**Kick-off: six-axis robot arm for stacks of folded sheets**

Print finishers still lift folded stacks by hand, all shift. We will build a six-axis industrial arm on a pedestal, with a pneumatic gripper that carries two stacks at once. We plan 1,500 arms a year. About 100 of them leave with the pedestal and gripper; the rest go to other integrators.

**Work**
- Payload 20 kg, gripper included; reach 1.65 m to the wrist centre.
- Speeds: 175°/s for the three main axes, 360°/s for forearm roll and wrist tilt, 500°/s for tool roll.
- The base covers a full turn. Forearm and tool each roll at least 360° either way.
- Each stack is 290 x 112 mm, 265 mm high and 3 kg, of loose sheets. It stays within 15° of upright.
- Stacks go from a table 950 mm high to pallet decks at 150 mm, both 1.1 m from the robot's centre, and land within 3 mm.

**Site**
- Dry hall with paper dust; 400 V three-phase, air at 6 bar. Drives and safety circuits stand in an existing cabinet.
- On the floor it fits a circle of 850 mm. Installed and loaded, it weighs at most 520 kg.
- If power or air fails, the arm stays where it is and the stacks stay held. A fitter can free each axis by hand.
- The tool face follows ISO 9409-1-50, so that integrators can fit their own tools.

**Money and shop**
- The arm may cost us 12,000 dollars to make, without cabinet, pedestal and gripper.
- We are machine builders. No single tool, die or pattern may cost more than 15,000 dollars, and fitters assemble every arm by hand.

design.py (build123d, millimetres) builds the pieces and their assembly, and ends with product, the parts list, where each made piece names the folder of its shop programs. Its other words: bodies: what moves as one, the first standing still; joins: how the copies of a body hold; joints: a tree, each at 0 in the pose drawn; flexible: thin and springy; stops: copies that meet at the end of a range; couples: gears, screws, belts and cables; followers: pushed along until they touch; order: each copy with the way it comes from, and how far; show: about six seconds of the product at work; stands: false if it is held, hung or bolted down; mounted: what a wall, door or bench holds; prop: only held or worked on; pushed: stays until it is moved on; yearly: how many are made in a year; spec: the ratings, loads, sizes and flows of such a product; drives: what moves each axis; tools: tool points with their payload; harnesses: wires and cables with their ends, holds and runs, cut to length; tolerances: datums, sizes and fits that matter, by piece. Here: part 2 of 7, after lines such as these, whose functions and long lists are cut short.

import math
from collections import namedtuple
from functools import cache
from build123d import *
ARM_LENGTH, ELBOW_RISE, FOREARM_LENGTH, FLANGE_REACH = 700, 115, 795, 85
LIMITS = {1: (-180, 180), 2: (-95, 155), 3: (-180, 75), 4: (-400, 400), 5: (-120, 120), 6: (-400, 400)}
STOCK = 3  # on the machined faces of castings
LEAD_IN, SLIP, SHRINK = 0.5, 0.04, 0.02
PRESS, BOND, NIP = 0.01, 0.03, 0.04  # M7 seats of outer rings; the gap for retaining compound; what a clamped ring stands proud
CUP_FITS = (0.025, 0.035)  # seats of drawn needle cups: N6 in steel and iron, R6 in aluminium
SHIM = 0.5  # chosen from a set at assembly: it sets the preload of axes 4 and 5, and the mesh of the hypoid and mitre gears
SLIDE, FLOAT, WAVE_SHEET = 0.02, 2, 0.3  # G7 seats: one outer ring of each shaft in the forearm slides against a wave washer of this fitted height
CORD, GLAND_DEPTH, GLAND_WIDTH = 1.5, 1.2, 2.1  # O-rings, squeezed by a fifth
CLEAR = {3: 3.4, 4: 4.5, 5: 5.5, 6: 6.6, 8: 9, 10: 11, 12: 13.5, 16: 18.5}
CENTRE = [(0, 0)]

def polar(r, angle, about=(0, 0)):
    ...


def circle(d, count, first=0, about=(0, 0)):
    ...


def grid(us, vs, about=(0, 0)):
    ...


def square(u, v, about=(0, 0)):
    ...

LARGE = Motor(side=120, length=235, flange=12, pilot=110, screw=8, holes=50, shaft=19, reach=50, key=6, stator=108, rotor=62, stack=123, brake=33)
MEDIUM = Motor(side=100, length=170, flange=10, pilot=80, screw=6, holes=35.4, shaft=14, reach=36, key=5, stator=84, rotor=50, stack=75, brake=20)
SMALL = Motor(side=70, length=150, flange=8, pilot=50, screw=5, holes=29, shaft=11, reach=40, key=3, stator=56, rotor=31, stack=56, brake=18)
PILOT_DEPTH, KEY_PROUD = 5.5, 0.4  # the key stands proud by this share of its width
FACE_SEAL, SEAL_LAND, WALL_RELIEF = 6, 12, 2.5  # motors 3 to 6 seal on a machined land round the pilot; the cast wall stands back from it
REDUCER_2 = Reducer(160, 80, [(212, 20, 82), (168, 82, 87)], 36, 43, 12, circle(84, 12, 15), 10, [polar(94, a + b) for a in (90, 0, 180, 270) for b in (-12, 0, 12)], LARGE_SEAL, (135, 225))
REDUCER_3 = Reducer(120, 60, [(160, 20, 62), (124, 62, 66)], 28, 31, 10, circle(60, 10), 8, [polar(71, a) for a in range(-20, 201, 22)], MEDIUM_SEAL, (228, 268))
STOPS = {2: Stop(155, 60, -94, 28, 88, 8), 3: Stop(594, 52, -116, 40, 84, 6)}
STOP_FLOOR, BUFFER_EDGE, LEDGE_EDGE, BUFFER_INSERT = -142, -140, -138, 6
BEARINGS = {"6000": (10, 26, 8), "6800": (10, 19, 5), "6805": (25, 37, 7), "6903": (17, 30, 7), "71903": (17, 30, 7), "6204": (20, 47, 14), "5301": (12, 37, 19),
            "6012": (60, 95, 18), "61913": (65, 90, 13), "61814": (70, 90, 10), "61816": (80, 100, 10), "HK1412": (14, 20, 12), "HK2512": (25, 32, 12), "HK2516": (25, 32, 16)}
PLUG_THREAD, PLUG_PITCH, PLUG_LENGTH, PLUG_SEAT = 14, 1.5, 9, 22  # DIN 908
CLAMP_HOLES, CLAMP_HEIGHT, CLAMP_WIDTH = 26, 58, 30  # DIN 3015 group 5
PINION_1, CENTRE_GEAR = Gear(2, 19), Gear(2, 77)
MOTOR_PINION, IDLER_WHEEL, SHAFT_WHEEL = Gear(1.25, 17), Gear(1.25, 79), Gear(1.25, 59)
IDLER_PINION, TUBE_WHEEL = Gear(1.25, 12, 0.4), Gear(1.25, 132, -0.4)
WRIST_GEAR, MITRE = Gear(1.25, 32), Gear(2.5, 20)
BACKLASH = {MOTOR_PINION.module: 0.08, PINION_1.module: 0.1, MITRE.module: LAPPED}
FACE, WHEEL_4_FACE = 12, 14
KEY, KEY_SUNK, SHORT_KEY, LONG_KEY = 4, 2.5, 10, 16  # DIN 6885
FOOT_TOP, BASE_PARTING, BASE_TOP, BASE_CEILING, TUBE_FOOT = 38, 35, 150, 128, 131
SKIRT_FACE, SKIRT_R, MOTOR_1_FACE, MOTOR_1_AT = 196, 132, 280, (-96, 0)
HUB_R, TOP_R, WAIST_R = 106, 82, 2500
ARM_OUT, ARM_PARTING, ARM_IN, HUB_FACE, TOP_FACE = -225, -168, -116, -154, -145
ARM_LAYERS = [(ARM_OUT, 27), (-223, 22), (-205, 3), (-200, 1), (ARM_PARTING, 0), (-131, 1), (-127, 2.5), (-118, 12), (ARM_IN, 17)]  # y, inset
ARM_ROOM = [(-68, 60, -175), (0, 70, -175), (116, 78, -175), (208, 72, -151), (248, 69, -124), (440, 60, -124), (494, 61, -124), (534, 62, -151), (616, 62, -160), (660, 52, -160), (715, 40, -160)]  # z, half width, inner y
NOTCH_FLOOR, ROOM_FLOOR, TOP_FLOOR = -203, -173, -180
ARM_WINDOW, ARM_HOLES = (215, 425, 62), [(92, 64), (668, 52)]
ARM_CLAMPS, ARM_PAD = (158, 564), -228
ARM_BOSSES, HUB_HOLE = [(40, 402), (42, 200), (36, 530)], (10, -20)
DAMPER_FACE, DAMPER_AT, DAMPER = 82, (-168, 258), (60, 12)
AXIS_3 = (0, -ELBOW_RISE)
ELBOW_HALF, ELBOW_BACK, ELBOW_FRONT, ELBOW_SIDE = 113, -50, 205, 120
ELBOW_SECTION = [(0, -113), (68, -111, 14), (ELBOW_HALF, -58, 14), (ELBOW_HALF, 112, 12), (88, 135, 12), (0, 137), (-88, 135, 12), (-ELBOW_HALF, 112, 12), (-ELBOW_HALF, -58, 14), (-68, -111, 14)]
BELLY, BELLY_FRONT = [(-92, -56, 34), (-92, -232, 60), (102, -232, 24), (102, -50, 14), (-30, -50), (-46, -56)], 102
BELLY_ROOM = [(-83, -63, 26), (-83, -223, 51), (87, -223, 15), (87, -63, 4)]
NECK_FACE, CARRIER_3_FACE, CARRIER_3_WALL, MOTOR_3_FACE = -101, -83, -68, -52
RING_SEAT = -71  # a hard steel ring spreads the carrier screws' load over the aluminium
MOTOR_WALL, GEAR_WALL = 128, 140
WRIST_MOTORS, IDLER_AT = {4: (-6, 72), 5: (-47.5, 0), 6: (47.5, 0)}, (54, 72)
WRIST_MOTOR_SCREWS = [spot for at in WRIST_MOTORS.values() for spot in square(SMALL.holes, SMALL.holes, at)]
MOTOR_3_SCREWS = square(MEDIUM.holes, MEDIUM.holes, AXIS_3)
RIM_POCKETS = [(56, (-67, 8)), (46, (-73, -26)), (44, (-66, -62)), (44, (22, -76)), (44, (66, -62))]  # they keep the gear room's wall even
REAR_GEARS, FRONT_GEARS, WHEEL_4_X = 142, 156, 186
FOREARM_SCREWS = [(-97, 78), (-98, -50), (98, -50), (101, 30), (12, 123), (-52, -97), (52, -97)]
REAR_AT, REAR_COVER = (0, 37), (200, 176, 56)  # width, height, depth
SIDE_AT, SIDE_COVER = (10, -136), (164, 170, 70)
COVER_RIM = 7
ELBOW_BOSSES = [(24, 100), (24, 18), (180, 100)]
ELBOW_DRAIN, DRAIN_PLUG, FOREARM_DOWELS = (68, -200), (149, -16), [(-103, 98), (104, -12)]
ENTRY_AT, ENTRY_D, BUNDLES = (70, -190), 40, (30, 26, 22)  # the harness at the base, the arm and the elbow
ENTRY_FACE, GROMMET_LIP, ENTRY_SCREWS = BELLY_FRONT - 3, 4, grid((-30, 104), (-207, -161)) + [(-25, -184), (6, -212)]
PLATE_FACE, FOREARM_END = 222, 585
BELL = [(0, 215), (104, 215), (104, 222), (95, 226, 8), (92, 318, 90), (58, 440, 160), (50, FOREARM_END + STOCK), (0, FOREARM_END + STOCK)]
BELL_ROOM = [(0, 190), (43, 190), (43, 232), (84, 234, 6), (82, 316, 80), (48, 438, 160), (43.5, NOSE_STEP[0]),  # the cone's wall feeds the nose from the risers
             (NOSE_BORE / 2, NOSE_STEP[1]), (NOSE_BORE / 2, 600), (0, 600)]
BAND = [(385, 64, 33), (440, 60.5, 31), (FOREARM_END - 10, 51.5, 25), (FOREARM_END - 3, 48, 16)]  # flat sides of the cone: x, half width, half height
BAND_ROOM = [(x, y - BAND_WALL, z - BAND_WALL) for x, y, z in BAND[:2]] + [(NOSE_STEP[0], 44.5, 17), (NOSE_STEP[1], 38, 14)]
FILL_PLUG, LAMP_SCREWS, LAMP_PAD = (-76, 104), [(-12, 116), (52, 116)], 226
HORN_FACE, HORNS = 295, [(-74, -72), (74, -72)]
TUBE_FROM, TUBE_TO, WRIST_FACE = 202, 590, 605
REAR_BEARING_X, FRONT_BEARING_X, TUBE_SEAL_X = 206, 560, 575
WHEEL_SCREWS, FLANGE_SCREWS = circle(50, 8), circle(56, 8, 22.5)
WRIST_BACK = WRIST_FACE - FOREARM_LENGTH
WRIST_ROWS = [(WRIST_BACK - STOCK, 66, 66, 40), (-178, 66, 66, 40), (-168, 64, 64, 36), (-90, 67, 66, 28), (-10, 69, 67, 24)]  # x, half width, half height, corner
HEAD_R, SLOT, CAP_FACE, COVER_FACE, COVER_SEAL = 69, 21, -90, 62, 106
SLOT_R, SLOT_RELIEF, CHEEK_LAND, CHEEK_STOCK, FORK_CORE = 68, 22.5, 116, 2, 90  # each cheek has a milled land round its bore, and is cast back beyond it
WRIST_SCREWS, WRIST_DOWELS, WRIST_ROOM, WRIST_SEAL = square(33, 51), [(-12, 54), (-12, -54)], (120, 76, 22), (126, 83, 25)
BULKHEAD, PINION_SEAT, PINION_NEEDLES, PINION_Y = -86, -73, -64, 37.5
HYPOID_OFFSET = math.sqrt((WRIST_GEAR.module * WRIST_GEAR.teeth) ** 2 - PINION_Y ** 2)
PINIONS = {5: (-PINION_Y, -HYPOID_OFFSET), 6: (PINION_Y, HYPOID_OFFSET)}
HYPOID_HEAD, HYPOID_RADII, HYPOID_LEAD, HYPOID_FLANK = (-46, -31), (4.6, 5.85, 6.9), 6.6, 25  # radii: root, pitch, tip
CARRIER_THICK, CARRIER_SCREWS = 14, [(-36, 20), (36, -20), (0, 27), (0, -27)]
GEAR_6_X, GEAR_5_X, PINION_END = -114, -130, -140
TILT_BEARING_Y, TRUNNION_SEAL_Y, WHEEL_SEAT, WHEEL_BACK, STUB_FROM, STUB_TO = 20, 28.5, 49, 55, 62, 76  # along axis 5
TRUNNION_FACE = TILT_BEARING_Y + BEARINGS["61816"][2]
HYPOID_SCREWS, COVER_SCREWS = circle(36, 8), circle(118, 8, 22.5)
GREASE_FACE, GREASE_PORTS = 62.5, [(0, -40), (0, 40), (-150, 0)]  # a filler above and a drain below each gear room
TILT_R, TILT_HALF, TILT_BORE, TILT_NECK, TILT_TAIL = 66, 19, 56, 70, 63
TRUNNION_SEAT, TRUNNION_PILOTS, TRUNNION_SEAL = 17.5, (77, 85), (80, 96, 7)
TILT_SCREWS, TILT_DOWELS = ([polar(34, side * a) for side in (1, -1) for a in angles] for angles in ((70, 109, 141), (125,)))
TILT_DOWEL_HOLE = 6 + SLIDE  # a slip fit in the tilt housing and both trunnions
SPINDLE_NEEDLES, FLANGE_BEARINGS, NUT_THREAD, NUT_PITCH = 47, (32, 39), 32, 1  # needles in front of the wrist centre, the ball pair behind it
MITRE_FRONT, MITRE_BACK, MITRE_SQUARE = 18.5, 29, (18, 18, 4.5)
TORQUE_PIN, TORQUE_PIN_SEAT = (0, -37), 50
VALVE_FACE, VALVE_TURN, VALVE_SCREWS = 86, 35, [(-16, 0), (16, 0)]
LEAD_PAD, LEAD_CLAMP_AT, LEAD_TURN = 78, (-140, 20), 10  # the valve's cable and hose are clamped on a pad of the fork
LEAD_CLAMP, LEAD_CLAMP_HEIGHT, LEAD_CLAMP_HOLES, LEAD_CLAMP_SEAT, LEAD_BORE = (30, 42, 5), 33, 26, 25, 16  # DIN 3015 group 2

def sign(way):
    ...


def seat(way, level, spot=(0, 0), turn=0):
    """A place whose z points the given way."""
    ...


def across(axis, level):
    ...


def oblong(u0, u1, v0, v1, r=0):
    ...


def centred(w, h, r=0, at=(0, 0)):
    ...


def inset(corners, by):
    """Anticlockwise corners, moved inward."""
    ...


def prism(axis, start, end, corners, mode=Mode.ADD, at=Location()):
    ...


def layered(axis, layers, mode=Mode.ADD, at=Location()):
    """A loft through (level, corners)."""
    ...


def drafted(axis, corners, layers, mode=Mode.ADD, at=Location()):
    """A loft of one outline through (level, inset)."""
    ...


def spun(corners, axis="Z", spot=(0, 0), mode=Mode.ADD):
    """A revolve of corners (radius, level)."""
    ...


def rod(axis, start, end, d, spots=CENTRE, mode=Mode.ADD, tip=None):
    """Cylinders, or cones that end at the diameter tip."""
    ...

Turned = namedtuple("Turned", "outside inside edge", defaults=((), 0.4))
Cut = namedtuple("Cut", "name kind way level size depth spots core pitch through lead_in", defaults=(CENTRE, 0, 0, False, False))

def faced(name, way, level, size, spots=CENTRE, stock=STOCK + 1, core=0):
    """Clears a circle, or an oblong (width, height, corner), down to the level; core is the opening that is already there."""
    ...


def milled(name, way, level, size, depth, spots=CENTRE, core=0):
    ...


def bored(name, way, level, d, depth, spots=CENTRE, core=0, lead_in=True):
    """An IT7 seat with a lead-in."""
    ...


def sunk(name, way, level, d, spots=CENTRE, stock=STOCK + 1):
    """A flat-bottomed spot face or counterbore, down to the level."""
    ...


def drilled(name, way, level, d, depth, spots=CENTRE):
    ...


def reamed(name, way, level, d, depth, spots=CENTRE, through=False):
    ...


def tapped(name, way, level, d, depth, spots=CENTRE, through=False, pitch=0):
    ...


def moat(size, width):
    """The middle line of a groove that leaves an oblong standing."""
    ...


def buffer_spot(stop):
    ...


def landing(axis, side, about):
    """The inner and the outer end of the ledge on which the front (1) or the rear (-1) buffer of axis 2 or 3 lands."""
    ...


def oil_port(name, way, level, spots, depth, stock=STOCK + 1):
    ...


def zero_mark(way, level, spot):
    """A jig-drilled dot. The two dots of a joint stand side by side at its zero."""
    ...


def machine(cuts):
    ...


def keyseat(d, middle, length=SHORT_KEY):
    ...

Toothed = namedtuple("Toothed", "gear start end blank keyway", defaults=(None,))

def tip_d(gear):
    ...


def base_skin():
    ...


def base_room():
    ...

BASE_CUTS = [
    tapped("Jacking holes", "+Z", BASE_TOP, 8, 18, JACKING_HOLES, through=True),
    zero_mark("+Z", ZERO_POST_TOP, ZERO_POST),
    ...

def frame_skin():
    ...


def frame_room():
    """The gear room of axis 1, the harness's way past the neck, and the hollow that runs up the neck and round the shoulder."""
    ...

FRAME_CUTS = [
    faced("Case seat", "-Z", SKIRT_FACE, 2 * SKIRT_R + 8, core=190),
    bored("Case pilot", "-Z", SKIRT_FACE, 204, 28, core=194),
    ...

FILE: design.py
def arm_outline(by):
    """The two hubs and the hollow flanks that touch both, moved inward."""
    z = ((WAIST_R + HUB_R) ** 2 - (WAIST_R + TOP_R) ** 2 + ARM_LENGTH ** 2) / (2 * ARM_LENGTH)
    centre, top = Vector(math.sqrt((WAIST_R + HUB_R) ** 2 - z * z), z), Vector(0, ARM_LENGTH)
    front = [centre.normalized() * (HUB_R - by), centre - Vector(WAIST_R + by, 0), top + (centre - top).normalized() * (TOP_R - by)]
    back = [Vector(-p.X, p.Y) for p in front[::-1]]
    arcs = [front, [front[2], top + Vector(0, TOP_R - by), back[0]], back, [back[2], Vector(0, by - HUB_R), front[0]]]
    return Face(Wire([Edge.make_three_point_arc(*arc) for arc in arcs]))


@cache
def lower_arm_skin():
    with BuildPart() as skin:
        loft([across("Y", y) * arm_outline(by) for y, by in ARM_LAYERS], ruled=True)
        for z, hub, sweep in ((0, [(0, HUB_FACE + STOCK), (HUB_R + 10, HUB_FACE + STOCK, 12), (HUB_R + 24, STOP_FLOOR)], 206), (ARM_LENGTH, [(0, STOP_FLOOR)], 164)):
            spun([*hub, (sweep, STOP_FLOOR, 8), (sweep + 36, ARM_IN + 4), (0, ARM_IN + 4)], "Y", (0, z), Mode.SUBTRACT)  # room for the ledges
        for stop, (low, high) in zip(STOPS.values(), ((118, 244), (496, 614))):
            drafted("Y", oblong(-stop.lug - STOCK, stop.lug + STOCK, low, high, 4), [(HUB_FACE, 0), (stop.top, 1.2)])  # lugs
        layered("Y", [(DAMPER_AT[0] + y, inset(oblong(60, DAMPER_FACE + STOCK, DAMPER_AT[1] - 34, DAMPER_AT[1] + 34, 3), by)) for y, by in ((-33, 1), (0, 0), (33, 1))])
        for angle in (0, 90, 180):
            drafted("Y", oblong(80, 140, -32, 32, 10), [(NOTCH_FLOOR - 2.5, 0), (ARM_OUT - 5, -3)], Mode.SUBTRACT, Rot(0, angle, 0))
        layered("Y", [(y, [(-110, z), (-r, z, 5), (-r, ARM_LENGTH + r, r - 1), (r, ARM_LENGTH + r, r - 1), (r, z, 5), (110, z), (110, 820), (-110, 820)])
                      for y, r, z in ((TOP_FLOOR - 2, 60, 690), (ARM_OUT - 5, 46, 684))], Mode.SUBTRACT)  # bolting rim of the top hub
        for z in ARM_CLAMPS:
            drafted("Y", centred(84, 38, 10, (0, z)), [(ARM_OUT + 8, 0), (ARM_PAD - 2, 2)])
        rod("Y", ARM_OUT + 14, ARM_PAD - 2, 26, ARM_BOSSES, tip=20)
    return skin.part


@cache
def lower_arm_room():
    with BuildPart() as room:
        out = ARM_OUT + 9
        layered("Z", [(z, [(20 - half, out, 6), (half - 20, out, 6), (half, out + 21, 6), (half, inner, 14), (-half, inner, 14), (-half, out + 21, 6)]) for z, half, inner in ARM_ROOM])
        rod("Y", out - 2, out + 11, 30, ARM_BOSSES + grid((-CLAMP_HOLES, CLAMP_HOLES), ARM_CLAMPS), Mode.SUBTRACT, tip=18)
        start, end, width = ARM_WINDOW
        prism("Y", ARM_OUT - 10, out + 14, oblong(-width / 2 - 6, width / 2 - 6, start, end, width / 2 - 1))
        for z, d in ARM_HOLES:
            rod("Y", ARM_OUT - 10, out + 14, d, [(0, z)])
    return room.part


TOP_SCREWS = [(x, ARM_LENGTH + z) for x, z in REDUCER_3.case_screws]
LOWER_ARM_CUTS = [
    tapped("Accessory holes", "-Y", ARM_PAD - 2, 8, 26, ARM_BOSSES, through=True),
    drilled("Fixture holes", "+Y", ARM_IN, 8, 42, ARM_BOSSES),
    tapped("Hub hole", "-Y", ARM_OUT, 8, 9, [HUB_HOLE], through=True),
    faced("Shoulder face", "+Y", HUB_FACE, 2 * HUB_R + 8),
    faced("Elbow face", "+Y", TOP_FACE, 2 * TOP_R + 8, [(0, ARM_LENGTH)]),
    bored("Shoulder pilot", "+Y", HUB_FACE, REDUCER_2.case[-1][0], 6),
    bored("Elbow pilot", "+Y", TOP_FACE, REDUCER_3.case[-1][0], 5, [(0, ARM_LENGTH)]),
    drilled("Shoulder screws", "+Y", HUB_FACE, CLEAR[10], HUB_FACE - NOTCH_FLOOR + 3, REDUCER_2.case_screws[3:]),
    drilled("Inner shoulder screws", "+Y", HUB_FACE, CLEAR[10], HUB_FACE - ROOM_FLOOR + 3, REDUCER_2.case_screws[:3]),
    drilled("Elbow screws", "+Y", TOP_FACE, CLEAR[8], TOP_FACE - TOP_FLOOR + 1, TOP_SCREWS),
    faced("Clamp seats", "-Y", ARM_PAD, (92, 46, 11), [(0, z) for z in ARM_CLAMPS], stock=2.5),
    sunk("Shoulder screw seats", "-Y", NOTCH_FLOOR, 22, REDUCER_2.case_screws[3:], 24),
    sunk("Inner shoulder screw seats", "-Y", ROOM_FLOOR, 18, REDUCER_2.case_screws[:3]),
    sunk("Elbow screw seats", "-Y", TOP_FLOOR, 18, TOP_SCREWS, 46),
    tapped("Clamp screws", "-Y", ARM_PAD, 6, 14, grid((-CLAMP_HOLES, CLAMP_HOLES), ARM_CLAMPS)),
    faced("Damper seat", "+X", DAMPER_FACE, (80, 78, 11), [DAMPER_AT]),
    tapped("Damper screw", "+X", DAMPER_FACE, 6, 15, [DAMPER_AT], through=True),
    *(cut for way in ("+X", "-X") for stop in STOPS.values() for cut in (
        faced("Buffer seat", way, sign(way) * stop.lug, (64, stop.length + 20, 9), [(BUFFER_EDGE + 31, stop.z)]),
        tapped("Buffer screw", way, sign(way) * stop.lug, stop.screw, 2 * stop.screw, [buffer_spot(stop)]))),
]


def elbow_tail(by):
    """The housing's section at its rear cover."""
    (y, z), (w, h, _) = REAR_AT, REAR_COVER
    u, low, high = w / 2 + 1, z - h / 2 - 1, z + h / 2 + 1
    return inset([(0, low - 12), (u - 30, low - 10, 8), (u, low + 2, 8), (u, high - 8, 6), (u - 8, high, 6), (0, high + 2), (8 - u, high, 6), (-u, high - 8, 6), (-u, low + 2, 8), (30 - u, low - 10, 8)], by)


@cache
def elbow_housing_skin():
    with BuildPart() as skin:
        layered("X", [(ELBOW_BACK - STOCK, elbow_tail(0)), (0, ELBOW_SECTION), (ELBOW_FRONT + STOCK, ELBOW_SECTION)])
        drafted("Y", BELLY, [(-48, 8), (-41, 1.2), (0, 0), (ELBOW_SIDE + STOCK, 3)])
        rod("Y", NECK_FACE, -120, 168, [AXIS_3], Mode.SUBTRACT, tip=176)
        spun([(0, NECK_FACE), (82, NECK_FACE, 3), (85, -76, 6), (89, -72, 4), (90, -40), (0, -40)], "Y", AXIS_3)
        spun([(0, -66), (92, -66, 8), (95, -40), (0, -40)], "Y", (4, -ELBOW_RISE - 10))
        front, rear = (landing(3, side, AXIS_3) for side in (1, -1))
        layered("Y", [(y, inset([*rear[::-1], *front, (low, -58), (low, -36), (high, 2), (high, rear[1][1])], by))
                      for y, low, high, by in ((-92, 192, 192, -0.5), (STOPS[3].top, 186, 180, 0), (LEDGE_EDGE, 150, 116, 0.4))])  # ledges of the end stops
        drafted("Y", oblong(102, 196, -35, 1, 6), [(LEDGE_EDGE - 1, 0), (-ELBOW_HALF + 4, 4)], Mode.SUBTRACT)  # recess between their ribs
        rod("Y", -ELBOW_HALF + 2, -ELBOW_HALF - 2, 24, ELBOW_BOSSES, tip=18)
        rod("Y", CARRIER_3_FACE - STOCK, NECK_FACE, REDUCER_3.hub - 3 * STOCK, [AXIS_3], Mode.SUBTRACT, tip=REDUCER_3.hub - 2 * STOCK)
    return skin.part


@cache
def elbow_housing_room():
    """The motor room with its two openings, and the gear room."""
    with BuildPart() as room:
        section = [(-92, -39, 4), (-46, -39), (-46, -70), (90, -70, 4), (104, -52, 4), (104, 108, 6), (84, 126, 6), (-84, 126, 6), (-98, 108, 6), (-98, 24, 6), (-92, 12, 6)]
        prism("X", 0, MOTOR_WALL + WALL_RELIEF, section)
        prism("X", ELBOW_BACK - 10, 2, centred(REAR_COVER[0] - 28, REAR_COVER[1] - 26, 8, REAR_AT))
        prism("Y", -38, ELBOW_SIDE - 14, BELLY_ROOM)
        rod("X", ENTRY_FACE - 10, ENTRY_FACE - 15, 14, ENTRY_SCREWS, Mode.SUBTRACT, tip=12)  # bosses keep the entry plate's screw holes blind
        prism("X", 72, MOTOR_WALL + WALL_RELIEF, [(-92, -30), (-92, -62, 8), (-62, -100, 8), (62, -100, 8), (100, -54, 8), (100, -30)])
        prism("X", -36, 2, oblong(-30, 30, -66, -30, 6))
        prism("Y", MOTOR_3_FACE - WALL_RELIEF, -36, centred(112, 112, 11, AXIS_3))
        rod("X", MOTOR_WALL + STOCK, MOTOR_WALL - 2, 14, WRIST_MOTOR_SCREWS, Mode.SUBTRACT)
        rod("X", MOTOR_WALL + STOCK, MOTOR_WALL - 2, SMALL.pilot + SEAL_LAND, list(WRIST_MOTORS.values()), Mode.SUBTRACT)
        rod("X", MOTOR_WALL + STOCK, MOTOR_WALL - 4, 42, [IDLER_AT], Mode.SUBTRACT, tip=36)  # bosses behind the two bearing seats
        rod("X", MOTOR_WALL + STOCK, MOTOR_WALL - 1, 34, mode=Mode.SUBTRACT, tip=18)
        rod("Y", MOTOR_3_FACE - STOCK, MOTOR_3_FACE + 2, 15, MOTOR_3_SCREWS, Mode.SUBTRACT)
        rod("Y", MOTOR_3_FACE - STOCK, MOTOR_3_FACE + 2, MEDIUM.pilot + SEAL_LAND, [AXIS_3], Mode.SUBTRACT)
        rod("Y", RING_SEAT + 2, MOTOR_3_FACE + STOCK, MEDIUM.pilot - 4, [AXIS_3])
        prism("Y", ELBOW_SIDE - 16, ELBOW_SIDE + 10, centred(SIDE_COVER[0] - 28, SIDE_COVER[1] - 26, 8, SIDE_AT))
        for d, spot in ((176, (0, 0)), (106, IDLER_AT), (84, WRIST_MOTORS[4]), (30, FILL_PLUG), (74, (-48, 86)), *RIM_POCKETS):
            rod("X", GEAR_WALL, ELBOW_FRONT + 10, d, [spot])
    return room.part


def cover_screws(size, at=(0, 0)):
    return grid((-size[0] / 2 + 7, size[0] / 2 - 7), (-size[1] / 4, size[1] / 4), at) + grid((0,), (-size[1] / 2 + 7, size[1] / 2 - 7), at)


CARRIER_3_SCREWS = [(x, z - ELBOW_RISE) for x, z in REDUCER_3.screws]
ELBOW_HOUSING_CUTS = [
    tapped("Accessory holes", "-Y", -ELBOW_HALF - 2, 8, 24, ELBOW_BOSSES[:2], through=True),
    tapped("Left accessory holes", "+Y", ELBOW_HALF, 8, 10, ELBOW_BOSSES[:2], through=True),
    tapped("Drain", "-Y", -50, 6, 13, [ELBOW_DRAIN], through=True),
    tapped("Motor screws", "+X", GEAR_WALL, 5, 15, WRIST_MOTOR_SCREWS, through=True),  # tapped through from the gear room and closed by thread sealant
    zero_mark("-X", -82.8, (NECK_FACE + 7, -ELBOW_RISE)),
    faced("Forearm face", "+X", ELBOW_FRONT, (240, 264, 11), [(0, 12)]),
    bored("Idler bearing", "+X", GEAR_WALL, 26 + SLIDE, 8 + FLOAT, [IDLER_AT]),
    bored("Inner shaft bearing", "+X", GEAR_WALL, 19 + SLIDE, 5),
    milled("Inner shaft relief", "+X", GEAR_WALL - 5, 15, 1),
    bored("Motor pilots", "+X", GEAR_WALL, SMALL.pilot, 16, list(WRIST_MOTORS.values())),
    tapped("Forearm screws", "+X", ELBOW_FRONT, 8, 20, FOREARM_SCREWS),
    reamed("Dowels", "+X", ELBOW_FRONT, 6, 8, FOREARM_DOWELS),
    faced("Rear cover face", "-X", ELBOW_BACK, (REAR_COVER[0] + 28, REAR_COVER[1] + 10, 11), [(0, REAR_AT[1] + 2)], stock=18, core=130),
    sunk("Motor 5 and 6 seats", "-X", MOTOR_WALL, 16, WRIST_MOTOR_SCREWS[4:]),
    bored("Motor 5 and 6 lands", "-X", MOTOR_WALL - STOCK, SMALL.pilot + SEAL_LAND + 3, STOCK, [WRIST_MOTORS[5], WRIST_MOTORS[6]], SMALL.pilot, lead_in=False),
    sunk("Motor 4 seats", "-X", MOTOR_WALL, 16, WRIST_MOTOR_SCREWS[:4]),
    bored("Motor 4 seats", "-X", MOTOR_WALL - STOCK, SMALL.pilot + SEAL_LAND + 3, STOCK, [WRIST_MOTORS[4]], SMALL.pilot, lead_in=False),

    bored("Carrier seat", "-Y", NECK_FACE, REDUCER_3.hub, CARRIER_3_FACE - NECK_FACE, [AXIS_3]),
    milled("Input gear way", "-Y", CARRIER_3_FACE, 34, 17, [AXIS_3]),
    drilled("Carrier screws", "-Y", CARRIER_3_FACE, CLEAR[10], 18, CARRIER_3_SCREWS),
    tapped("Blind accessory hole", "-Y", -ELBOW_HALF - 2, 8, 10, ELBOW_BOSSES[2:]),
    faced("Side cover face", "+Y", ELBOW_SIDE, (206, 196, 11), [(5, -141)]),
    sunk("Motor 3 seats", "+Y", MOTOR_3_FACE, 17, MOTOR_3_SCREWS),
    bored("Motor 3 pilot", "+Y", MOTOR_3_FACE + 2, MEDIUM.pilot, MOTOR_3_FACE - RING_SEAT, [AXIS_3], MEDIUM.pilot - 4, lead_in=False),  # the motor's spigot has the lead-in
    sunk("Pressure ring seat", "+Y", RING_SEAT, 48, circle(31.6, 10, 0, AXIS_3), 2.5),
    bored("Motor 3 land", "+Y", MOTOR_3_FACE + STOCK, MEDIUM.pilot + SEAL_LAND + 3, STOCK, [AXIS_3], MEDIUM.pilot, lead_in=False),
    *oil_port("Oil drain", "+Y", ELBOW_HALF - 3, [DRAIN_PLUG], 28),
    tapped("Side cover screws", "+Y", ELBOW_SIDE, 5, 10, cover_screws(SIDE_COVER, SIDE_AT)),
    tapped("Rear cover screws", "-X", ELBOW_BACK, 5, 10, cover_screws(REAR_COVER, REAR_AT)),
    faced("Entry plate seat", "+X", ENTRY_FACE, (184, 84, 11), [(36, -192)]),
    milled("Cable entry", "+X", ENTRY_FACE, ENTRY_D, 18, [ENTRY_AT]),
    milled("Grommet seat", "+X", ENTRY_FACE, ENTRY_D + 11, GROMMET_LIP, [ENTRY_AT], ENTRY_D),
    tapped("Entry plate screws", "+X", ENTRY_FACE, 5, 10, ENTRY_SCREWS),
    tapped("Motor 3 screws", "-Y", CARRIER_3_FACE, 6, MOTOR_3_FACE + 2 - CARRIER_3_FACE, MOTOR_3_SCREWS, through=True),
]


@cache
def forearm_skin():
    with BuildPart() as skin:
        drafted("X", ELBOW_SECTION, [(ELBOW_FRONT - STOCK, 0), (PLATE_FACE - 4, 0.5), (PLATE_FACE + 1, 5)])
        spun(BELL, "X")
        layered("X", [(x, centred(2 * y, 2 * z, 7)) for x, y, z in BAND])
        drafted("X", oblong(-110, -70, -34, 60, 9), [(215, 0), (227, 0.5), (231, 4)])  # pad between the screws
        drafted("X", [(-109, 65, 5), (-64, 65, 5), (-64, 131, 8), (-87, 131, 9), (-109, 111, 9)], [(215, 0), (LAMP_PAD - 1, 0.4), (LAMP_PAD + 1, 2.5)])  # corner pad
        rod("X", 215, LAMP_PAD + 2, 26, LAMP_SCREWS, tip=22)
        rod("X", 215, LAMP_PAD + 4, 38, [FILL_PLUG], tip=30)
        for y, z in HORNS:
            drafted("X", centred(24, 40, 11, (0, 8)), [(215, -1.5), (HORN_FACE - 1, 0.5)], at=Pos(0, y, z) * Rot(math.copysign(45, y), 0, 0))
        rod("X", HORN_FACE - 1, HORN_FACE + 2, 17, HORNS, tip=16)
    return skin.part


@cache
def forearm_room():
    with BuildPart() as room:
        spun(BELL_ROOM, "X")
        layered("X", [(x, centred(2 * y, 2 * z, 3)) for x, y, z in BAND_ROOM])
    return room.part


FOREARM_CUTS = [
    faced("Elbow face", "-X", ELBOW_FRONT, (240, 264, 11), [(0, 12)]),
    bored("Rear bearing", "-X", ELBOW_FRONT, 95 - PRESS, REAR_BEARING_X + 18 - ELBOW_FRONT, core=82),
    bored("Idler bearing", "-X", ELBOW_FRONT, 26 - PRESS, 8, [IDLER_AT]),
    milled("Idler relief", "-X", ELBOW_FRONT + 8, 20, 1, [IDLER_AT]),
    drilled("Forearm screws", "-X", ELBOW_FRONT, CLEAR[8], 23, FOREARM_SCREWS),
    reamed("Dowels", "-X", ELBOW_FRONT, 6 + SLIDE, 23, FOREARM_DOWELS, through=True),
    faced("Nose", "+X", FOREARM_END, 110, core=78),
    bored("Seal seat", "+X", FOREARM_END, 92, FOREARM_END - TUBE_SEAL_X, core=78),
    bored("Front bearing", "+X", TUBE_SEAL_X, 90 - PRESS, TUBE_SEAL_X - FRONT_BEARING_X, core=78),
    sunk("Forearm screw seats", "+X", ELBOW_FRONT + 10, 16, FOREARM_SCREWS, 12),
    sunk("Cable plate seats", "+X", HORN_FACE, 19, HORNS),
    sunk("Lamp bracket seats", "+X", LAMP_PAD, 24, LAMP_SCREWS),
    tapped("Cable plate screws", "+X", HORN_FACE, 8, 16, HORNS),
    tapped("Lamp bracket screws", "+X", LAMP_PAD, 6, 12, LAMP_SCREWS),
    drilled("Fill hole", "-X", ELBOW_FRONT, PLUG_THREAD - PLUG_PITCH, 24, [FILL_PLUG]),
    *oil_port("Fill plug", "+X", LAMP_PAD + 2, [FILL_PLUG], 16),
    zero_mark("+Z", 50.4, (FOREARM_END - 5, 0)),
]


@cache
def wrist_fork_skin():
    with BuildPart() as skin:
        layered("X", [(x, [(0, -h - 1), (w, -h + 1, r), (w, h - 1, r), (0, h + 1), (-w, h - 1, r), (-w, -h + 1, r)]) for x, w, h, r in WRIST_ROWS])
        spun([(0, CAP_FACE), (38, CAP_FACE, 3), (43, -74, 4), (54, -72, 5), (HEAD_R - 1, -48, 12), (HEAD_R + 0.5, 0), (HEAD_R - 1, 48, 12), (HEAD_R - 4, COVER_FACE + STOCK), (0, COVER_FACE + STOCK)], "Y")
        drafted("Y", oblong(52, HEAD_R + 1.5, -10, 10, 3), [(-62, 3), (-59, 1.1), (0, 0), (57, 1.1), (60, 3)])  # calibration pads
        layered("X", [(x, [(-55, -half), (-55, half), (y, 0, 4)]) for x, half, y in ((-170, 16, -66), (-40, 30, -75))])  # ridge along the cheek
        layered("Y", [(y, [(30, -half), (x - 2, -half), (x, 0, 3), (x - 2, half), (30, half)]) for y, x, half in ((-84, 42, 3), (-72, 58, 5), (-57, HEAD_R - 1, 6))])  # rib from the cap to the pad
        drafted("Z", centred(*LEAD_CLAMP), [(-18, -3), (-2, -2.5), (2, 1.5)], at=seat("+Y", LEAD_PAD, LEAD_CLAMP_AT, -LEAD_TURN))  # clamp pad
    return skin.part


def swing(half, front):
    """What a tool of that half width sweeps between the ends of axis 5."""
    lip = polar(half, LIMITS[5][1] + 90)
    (x0, z0), (x1, z1) = polar(30, LIMITS[5][1], lip), polar(125, LIMITS[5][1], lip)
    return [(x0, z0), (x1, z1), (front, z1), (front, -z1), (x1, -z1), (x0, -z0)]


@cache
def wrist_fork_room():
    """The slot in which the tilt housing swings, the flange's relief, and the gear room."""
    with BuildPart() as room:
        prism("Y", -36, 36, swing(36, -12))
        rod("Y", -40, 40, 2 * HEAD_R + 2, mode=Mode.SUBTRACT)
        prism("Y", -SLOT_RELIEF, SLOT_RELIEF, swing(42, 85))
        rod("Y", -SLOT_RELIEF, SLOT_RELIEF, 2 * SLOT_R)
        for side in (-1, 1):
            rod("Y", side * (SLOT - CHEEK_STOCK), side * SLOT_RELIEF, CHEEK_LAND, mode=Mode.SUBTRACT)
        rod("Y", -WHEEL_BACK - 2, COVER_FACE + 12, FORK_CORE)
        rod("Y", CAP_FACE - 5, 0, 35)
        prism("X", WRIST_BACK - 12, BULKHEAD - STOCK, inset(centred(*WRIST_ROOM), CHEEK_STOCK))
    return room.part


WRIST_FORK_CUTS = [
    faced("Cover face", "+Y", COVER_FACE, 2 * HEAD_R - 2, stock=8, core=86),
    sunk("Wheel screw room", "+Y", -STUB_FROM, 50, stock=9),
    bored("Tilt bearing", "+Y", COVER_FACE, 100 - SHRINK, COVER_FACE + SLOT, core=FORK_CORE),
    bored("Seal seat", "+Y", -SLOT, TRUNNION_SEAL[1] - SHRINK, TRUNNION_SEAL_Y - SLOT, core=FORK_CORE),
    bored("Wheel room", "+Y", -TRUNNION_SEAL_Y, 94, WHEEL_BACK + 2 - TRUNNION_SEAL_Y, core=FORK_CORE, lead_in=False),
    bored("Stub bearing", "+Y", -STUB_FROM, 47 - PRESS, STUB_TO + SHIM - STUB_FROM, lead_in=False),
    bored("Cap seat", "-Y", CAP_FACE, 65 - 2 * SHRINK, 9),
    milled("Stub way", "-Y", CAP_FACE + 9, 41, 6),
    faced("Flange face", "-X", WRIST_BACK, (142, 142, 11)),
    milled("Gear room", "-X", WRIST_BACK, WRIST_ROOM, BULKHEAD - STOCK - 0.5 - WRIST_BACK, core=WRIST_ROOM[1] - 2 * CHEEK_STOCK),
    faced("Bulkhead", "-X", BULKHEAD, WRIST_ROOM),
    sunk("Pinion ways", "-X", PINION_NEEDLES, 21, list(PINIONS.values()), PINION_NEEDLES - BULKHEAD),
    sunk("Pinion necks", "-X", -36, 15, list(PINIONS.values()), 30),
    Cut("Pinion needles", "ream", "-X", PINION_NEEDLES, 20 - CUP_FITS[1], 12, list(PINIONS.values()), core=15),  # the cup's rolled edge leads it in
    bored("Pinion bearings", "-X", BULKHEAD, BEARINGS["5301"][1] - SHRINK, PINION_SEAT - BULKHEAD, list(PINIONS.values())),
    Cut("O-ring groove", "groove", "+Y", COVER_FACE, (COVER_SEAL, COVER_SEAL, COVER_SEAL / 2), GLAND_DEPTH, core=2.6),
    tapped("Cover screws", "+Y", COVER_FACE, 5, 12, COVER_SCREWS),
    faced("Clamp pad", "+Y", LEAD_PAD, 60, [LEAD_CLAMP_AT]),
    tapped("Clamp screws", "+Y", LEAD_PAD, 6, 12, circle(LEAD_CLAMP_HOLES, 2, 90 + LEAD_TURN, LEAD_CLAMP_AT)),
    tapped("Wrist screws", "-X", WRIST_BACK, 8, 20, WRIST_SCREWS),
    reamed("Dowels", "-X", WRIST_BACK, 6, 9, WRIST_DOWELS),
    *(cut for way in ("+Z", "-Z") for cut in oil_port("Grease ports", way, sign(way) * GREASE_FACE, GREASE_PORTS, 27, 8)),
    *(milled("Cheeks", way, sign(way) * HEAD_R, (2 * SLOT_R, 2 * SLOT, 9), HEAD_R + 1) for way in ("+Z", "-Z")),
    milled("Cheek recess", "-Z", -52, (22, 16, 5), 24, [(60, 35)]),
    tapped("Carrier screws", "-X", BULKHEAD, 5, 12, CARRIER_SCREWS),
    zero_mark("+Z", HEAD_R - 0.3, (0, -SLOT - 4)),
]


@cache
def tilt_housing_skin():
    with BuildPart() as skin:
        spun([(0, -TILT_HALF - 2), (TILT_R - 1, -TILT_HALF - 2, 2), (TILT_R, 0), (TILT_R - 1, TILT_HALF + 2, 2), (0, TILT_HALF + 2)], "Y")
        spun([(0, 50), (TILT_HALF - 0.5, 50), (TILT_HALF - 0.5, TILT_NECK + 1), (0, TILT_NECK + STOCK)], "X")
    return skin.part


@cache
def tilt_housing_room():
    with BuildPart() as room:
        rod("Y", -TILT_HALF - 6, TILT_HALF + 6, TILT_BORE - 2 * STOCK)
    return room.part


TILT_HOUSING_CUTS = [
    faced("Left face", "+Y", TILT_HALF, 2 * TILT_R + 6, core=44),
    milled("Gear room", "+Y", TILT_HALF, TILT_BORE, 2 * TILT_HALF + 3, core=46),
    milled("Mitre gear room", "+Y", TILT_HALF, (43, TILT_BORE - 1, 12), 2 * TILT_HALF + 3, [(9.5, 0)]),
    bored("Left pilot", "+Y", TILT_HALF, TRUNNION_PILOTS[1] + SHRINK, TILT_HALF - TRUNNION_SEAT, core=TILT_BORE),
    drilled("Trunnion screws", "+Y", TRUNNION_SEAT, CLEAR[5], 2 * TILT_HALF + 2, TILT_SCREWS),
    reamed("Trunnion dowels", "+Y", TRUNNION_SEAT, TILT_DOWEL_HOLE, 2 * TILT_HALF, TILT_DOWELS, through=True),
    faced("Right face", "-Y", -TILT_HALF, 2 * TILT_R + 6, core=50),
    bored("Right pilot", "-Y", -TILT_HALF, TRUNNION_PILOTS[0] + SHRINK, TILT_HALF - TRUNNION_SEAT, core=TILT_BORE),
    faced("Neck", "+X", TILT_NECK, 44),
    milled("Spindle way", "+X", TILT_NECK, 27, 41),
    bored("Spindle needles", "+X", TILT_NECK, 32 - CUP_FITS[0], TILT_NECK - SPINDLE_NEEDLES, core=27),
    sunk("Torque pin seat", "+X", TORQUE_PIN_SEAT, 10, [TORQUE_PIN], 10),
    reamed("Torque pin", "+X", TORQUE_PIN_SEAT, 6, 12, [TORQUE_PIN]),
    faced("Tail", "-X", -TILT_TAIL, 58),
    milled("Spacer way", "-X", -TILT_TAIL, 25, 40),
    bored("Flange bearings", "-X", -TILT_TAIL, 30, TILT_TAIL - FLANGE_BEARINGS[0], core=25),
    tapped("Bearing nut", "-X", -TILT_TAIL, NUT_THREAD, 10, pitch=NUT_PITCH),
    milled("Rim pockets", "+Z", TILT_R, (30, 28, 6), 14, grid((-31, 31), (0,))),
    tapped("Accessory holes", "+Z", TILT_R - 14, 4, 6, grid((31,), (-8, 8))),
    *oil_port("Grease filler", "+Z", TILT_R - 4, CENTRE, 38, 5),
    *oil_port("Grease drain", "-Z", 4 - TILT_R, CENTRE, 38, 5),
    zero_mark("+Z", TILT_R - 0.7, (0, 4 - TILT_HALF)),
    zero_mark("+X", 56, (0, 35)),
]


@cache
def wrist_cover_skin():
    with BuildPart() as skin:
        spun([(0, COVER_FACE - 6), (HEAD_R - 4, COVER_FACE - 6), (HEAD_R - 3, COVER_FACE + 2), (HEAD_R - 5, COVER_FACE + 9, 4), (40, COVER_FACE + 11, 6), (33, VALVE_FACE + 2, 4), (0, VALVE_FACE + 2)], "Y")
        rod("Y", COVER_FACE + 2, COVER_FACE + 12, 13.6, COVER_SCREWS, tip=12)
        spun([(43, TRUNNION_FACE - 2), (53, TRUNNION_FACE - 2), (54, COVER_FACE - 5), (42, COVER_FACE - 5)], "Y")  # the spigot backs the tilt bearing
    return skin.part


WRIST_COVER_CUTS = [
    faced("Spigot face", "-Y", TRUNNION_FACE, 112),
    Cut("Joint face", "groove", "-Y", TRUNNION_FACE, moat((100 - 2 * SLIP, 100 - 2 * SLIP, 50 - SLIP), 21), COVER_FACE - TRUNNION_FACE, core=21),
    milled("Wheel room", "-Y", TRUNNION_FACE, 94, COVER_FACE - 3 - TRUNNION_FACE),
    milled("Pinion and grease ways", "-Y", TRUNNION_FACE, (18, 18, 4.5), 17, [(HYPOID_HEAD[0], HYPOID_OFFSET), (0, -48), (0, 48)]),
    milled("Wheel screw room", "-Y", COVER_FACE - 3, 60, 3),
    bored("Stub bearing", "-Y", STUB_FROM, 47 - PRESS, STUB_TO + SHIM - STUB_FROM),
    drilled("Cover screws", "-Y", COVER_FACE, CLEAR[5], 13, COVER_SCREWS),
    faced("Valve seat", "+Y", VALVE_FACE, 76),
    sunk("Cover screw seats", "+Y", COVER_FACE + 8, 10, COVER_SCREWS, 5),
    tapped("Valve screws", "+Y", VALVE_FACE, 4, 6, [polar(u, -VALVE_TURN) for u, _ in VALVE_SCREWS]),
]


def cover_skin(size):
    """A domed motor cover on z = 0, with a bolting rim."""
    w, h, depth = size
    with BuildPart() as skin:
        drafted("Z", centred(w, h, 22), [(-2, 0), (COVER_RIM + 1.5, 0.5)])
        drafted("Z", centred(w - 26, h - 26, 18), [(COVER_RIM, 0), (depth - 10, 3), (depth - 3, 6), (depth, 12)])
    return skin.part


def cover_room(size):
    w, h, depth = size
    with BuildPart() as room:
        drafted("Z", centred(w - 35, h - 35, 14), [(-3, -0.8), (depth - 12, 3), (depth - 7, 5), (depth - 4.5, 10)])
    return room.part


def cover_cuts(size):
    return [faced("Joint face", "-Z", 0, (size[0] + 8, size[1] + 8, 11)), drilled("Screws", "-Z", 0, CLEAR[5], COVER_RIM + 2, cover_screws(size)),
            sunk("Side screw seats", "+Z", COVER_RIM, 10, cover_screws(size)[:4], 2), sunk("End screw seats", "+Z", COVER_RIM, 10, cover_screws(size)[4:], 2)]


def make_base():
    with BuildPart() as base:
        add(base_skin())
        add(base_room(), mode=Mode.SUBTRACT)
        machine(BASE_CUTS)
    return base.part


def make_frame():
    with BuildPart() as frame:
        add(frame_skin())
        add(frame_room(), mode=Mode.SUBTRACT)
        machine(FRAME_CUTS)
    return frame.part


def make_lower_arm():
    with BuildPart() as arm:
        add(lower_arm_skin())
        add(lower_arm_room(), mode=Mode.SUBTRACT)
        machine(LOWER_ARM_CUTS)
    return arm.part


def make_elbow_housing():
    with BuildPart() as housing:
        add(elbow_housing_skin())
        add(elbow_housing_room(), mode=Mode.SUBTRACT)
        machine(ELBOW_HOUSING_CUTS)
    return housing.part


def make_forearm():
    with BuildPart() as forearm:
        add(forearm_skin())
        add(forearm_room(), mode=Mode.SUBTRACT)
        machine(FOREARM_CUTS)
    return forearm.part


def make_wrist_fork():
    with BuildPart() as fork:
        add(wrist_fork_skin())
        add(wrist_fork_room(), mode=Mode.SUBTRACT)
        machine(WRIST_FORK_CUTS)
    return fork.part


def make_tilt_housing():
    with BuildPart() as housing:
        add(tilt_housing_skin())
        add(tilt_housing_room(), mode=Mode.SUBTRACT)
        machine(TILT_HOUSING_CUTS)
    return housing.part


def make_wrist_cover():
    with BuildPart() as cover:
        add(wrist_cover_skin())
        machine(WRIST_COVER_CUTS)
    return cover.part


def make_rear_cover():
    with BuildPart() as cover:
        add(cover_skin(REAR_COVER))
        add(cover_room(REAR_COVER), mode=Mode.SUBTRACT)
        machine(cover_cuts(REAR_COVER))
    return cover.part


def make_side_cover():
    with BuildPart() as cover:
        add(cover_skin(SIDE_COVER))
        add(cover_room(SIDE_COVER), mode=Mode.SUBTRACT)
        machine(cover_cuts(SIDE_COVER))
    return cover.part


# ======== Turned pieces and gears, each about its own z ========

def keyway(d, width=KEY):
    return (width, d / 2 + KEY_PROUD * width + 0.2)


def drive_square(shoulder):
    return Cut("Drive square", "groove", "-Z", SQUARE_FROM, moat(MITRE_SQUARE, 21), shoulder - SQUARE_FROM, core=21)


def wheel(gear, bore, collar=0, collar_d=0):
    """A plain keyed wheel, with a collar that bears on a bearing's inner ring."""
    outside = ([(collar_d, -collar, 0)] if collar else []) + [(tip_d(gear), 0, FACE)]
    return Toothed(gear, 0, FACE, Turned(outside, [(bore, -collar, FACE)]), keyway(bore))


GEAR_5, GEAR_6 = FOREARM_LENGTH + GEAR_5_X, FOREARM_LENGTH + GEAR_6_X
CARRIER_BACK = BULKHEAD - CARRIER_THICK
PINION_BEARING = PINION_SEAT - BEARINGS["5301"][2]
PINION_GEAR_LENGTH = PINION_BEARING - PINION_END
WHEEL_4_HUB, OUTER_SHAFT_END = REAR_BEARING_X - SHIM - WHEEL_4_X, GEAR_6 - 0.7
TAKE_UP_X, TAKE_UP_BORE, TAKE_UP_SEAT = WHEEL_4_X - WHEEL_4_FACE, 64, 8
TAKE_UP_SCREWS, SETTING_HOLES = square(58, 9), [(-8, 64), (8, -64)]
OUTER_BORE, OUTER_SEAT = 15, 22  # the outer shaft's bore leaves the inner shaft room to bow; the seats of its two gears
IDLER_TEETH = (TAKE_UP_X - 1, WHEEL_4_X + WHEEL_4_FACE + 2)

AXIS_1_PINION = Toothed(PINION_1, 0, 18, Turned([(tip_d(PINION_1), 0, 18), (30, 18, 44)], [(LARGE.shaft, 0, 44)]), keyway(LARGE.shaft, LARGE.key))
WRIST_MOTOR_PINION = Toothed(MOTOR_PINION, 0, FACE, Turned([(tip_d(MOTOR_PINION), 0, FACE), (17.5, FACE, 26)], [(SMALL.shaft, 0, 26)]), keyway(SMALL.shaft, SMALL.key))
IDLER_GEAR = wheel(IDLER_WHEEL, 12, 2, 17)
AXIS_5_WHEEL, AXIS_6_WHEEL = wheel(SHAFT_WHEEL, OUTER_SEAT), wheel(SHAFT_WHEEL, 11)
OUTER_SHAFT_GEAR, INNER_SHAFT_GEAR = wheel(WRIST_GEAR, OUTER_SEAT), wheel(WRIST_GEAR, 11)
PINION_GEAR = Toothed(WRIST_GEAR, 10, 10 + FACE, Turned([(19, 0, 10), (tip_d(WRIST_GEAR), 10, 10 + FACE), (19, 10 + FACE, PINION_GEAR_LENGTH)], [(12, 0, PINION_GEAR_LENGTH)]), keyway(12))
AXIS_4_WHEEL = Toothed(TUBE_WHEEL, 0, WHEEL_4_FACE, Turned([(TAKE_UP_BORE - SLIDE, -TAKE_UP_SEAT, 0), (tip_d(TUBE_WHEEL), 0, WHEEL_4_FACE), (70, WHEEL_4_FACE, WHEEL_4_HUB)],
                                                           [(30, -TAKE_UP_SEAT, 9 - FLOAT), (37 + SLIDE, 9 - FLOAT, 16), (60 + SLIP, 16, WHEEL_4_HUB)]))
AXIS_4_WHEEL_CUTS = [drilled("Screws", "-Z", -TAKE_UP_SEAT, CLEAR[6], TAKE_UP_SEAT + 17, WHEEL_SCREWS), drilled("Setting holes", "-Z", 0, 6, WHEEL_4_FACE, SETTING_HOLES),
                     tapped("Take-up screws", "-Z", 0, 8, WHEEL_4_FACE, TAKE_UP_SCREWS, through=True)]
# The take-up wheel is set in mesh, with motors 4 to 6 out: an eccentric key through the pilot of motor 4 turns it in the setting holes
# until each half bears on one flank of the idler, and its four screws are tightened through the pilots of motors 5 and 6
TAKE_UP_WHEEL = Toothed(TUBE_WHEEL, 0, WHEEL_4_FACE, Turned([(tip_d(TUBE_WHEEL), 0, WHEEL_4_FACE)], [(TAKE_UP_BORE, 0, WHEEL_4_FACE)]))
TAKE_UP_SUNK = 8
TAKE_UP_WHEEL_CUTS = [sunk("Counterbores", "-Z", TAKE_UP_SUNK, 15, TAKE_UP_SCREWS, TAKE_UP_SUNK), drilled("Screws", "-Z", 0, CLEAR[8], WHEEL_4_FACE, TAKE_UP_SCREWS),
                      drilled("Setting holes", "-Z", 0, 8, WHEEL_4_FACE, SETTING_HOLES)]
TAKE_UP_TURN = math.degrees(2 * BACKLASH[TUBE_WHEEL.module] / TUBE_WHEEL.module / TUBE_WHEEL.teeth)

IDLER_SHAFT = Toothed(IDLER_PINION, *IDLER_TEETH, Turned([
    (10, GEAR_WALL - 8, GEAR_WALL), (12 + SHRINK, GEAR_WALL, REAR_GEARS + FACE), (12.8, REAR_GEARS + FACE, IDLER_TEETH[0]), (tip_d(IDLER_PINION), *IDLER_TEETH),
    (12.8, IDLER_TEETH[1], ELBOW_FRONT), (10, ELBOW_FRONT, ELBOW_FRONT + 8)]))
IDLER_SHAFT_CUTS = [keyseat(12, REAR_GEARS + FACE / 2)]
INNER_SHAFT = Turned([(10, GEAR_WALL - 5, GEAR_WALL), (11 - BOND, GEAR_WALL, REAR_GEARS + FACE), (12, REAR_GEARS + FACE, GEAR_6),
                      (11 - BOND, GEAR_6, FOREARM_LENGTH + CARRIER_BACK), (10, FOREARM_LENGTH + CARRIER_BACK, FOREARM_LENGTH + CARRIER_BACK + 5)], edge=0.2)
INNER_SHAFT_CUTS = [keyseat(11, x + FACE / 2) for x in (REAR_GEARS, GEAR_6)]
OUTER_SHAFT = Turned([(OUTER_SEAT - BOND, FRONT_GEARS, FRONT_GEARS + FACE), (25, FRONT_GEARS + FACE, TUBE_FROM), (27, TUBE_FROM, TUBE_TO), (25, TUBE_TO, GEAR_5), (OUTER_SEAT - BOND, GEAR_5, OUTER_SHAFT_END)],
                     [(OUTER_BORE, FRONT_GEARS, OUTER_SHAFT_END - 3), (16, OUTER_SHAFT_END - 3, OUTER_SHAFT_END)])
OUTER_SHAFT_CUTS = [keyseat(OUTER_SEAT, x + FACE / 2) for x in (FRONT_GEARS, GEAR_5)]
TUBULAR_SHAFT = Turned([(60, TUBE_FROM, 230), (63, 230, FRONT_BEARING_X), (65, FRONT_BEARING_X, FRONT_BEARING_X + 13), (72, FRONT_BEARING_X + 13, TUBE_TO)], [(40, TUBE_FROM, TUBE_TO)], 0.5)
TUBULAR_SHAFT_CUTS = [tapped("Wheel screws", "-Z", TUBE_FROM, 6, 14, WHEEL_SCREWS), tapped("Flange screws", "+Z", TUBE_TO, 8, 16, FLANGE_SCREWS)]
CABLE_TUBE = Turned([(60.09, TUBE_FOOT, MOTOR_1_FACE + 6)], [(56, TUBE_FOOT, MOTOR_1_FACE + 6)], 0.6)

WHEEL_FLANGE, SPINDLE_TAIL = WHEEL_SEAT - SHIM, FLANGE_BEARINGS[1] + 7
STUB = [(24 - SLIP, WHEEL_FLANGE, STUB_FROM), (20, STUB_FROM, STUB_TO)]
MITRE_RELIEF = milled("Mitre gear relief", "-Z", TRUNNION_SEAT, (18, 43, 6), 10, [(22, 0)])
SEAL_CONE = (TILT_HALF + 0.2, TILT_HALF + 4)  # it opens the seal's lip
DRIVE_TRUNNION = Turned([(TRUNNION_PILOTS[0], TRUNNION_SEAT, SEAL_CONE[0]), (TRUNNION_PILOTS[0], *SEAL_CONE, TRUNNION_SEAL[0]), (TRUNNION_SEAL[0], SEAL_CONE[1], TRUNNION_FACE),
                         (49, TRUNNION_FACE, WHEEL_FLANGE), *STUB])
DRIVE_TRUNNION_CUTS = [tapped("Wheel screws", "+Z", WHEEL_FLANGE, 6, 8, HYPOID_SCREWS), MITRE_RELIEF, reamed("Dowels", "-Z", TRUNNION_SEAT, TILT_DOWEL_HOLE, 8, TILT_DOWELS),
                       tapped("Tilt screws", "-Z", TRUNNION_SEAT, 5, TRUNNION_FACE - TRUNNION_SEAT, TILT_SCREWS, through=True)]
BEARING_TRUNNION = Turned([(TRUNNION_PILOTS[1], TRUNNION_SEAT, TILT_BEARING_Y), (80 + SHRINK, TILT_BEARING_Y, TRUNNION_FACE), (54, TRUNNION_FACE, TRUNNION_FACE + 12)],
                          [(55, TRUNNION_SEAT, 24), (55, 24, TRUNNION_FACE, 43), (32 - CUP_FITS[0], TRUNNION_FACE, TRUNNION_FACE + 12)])
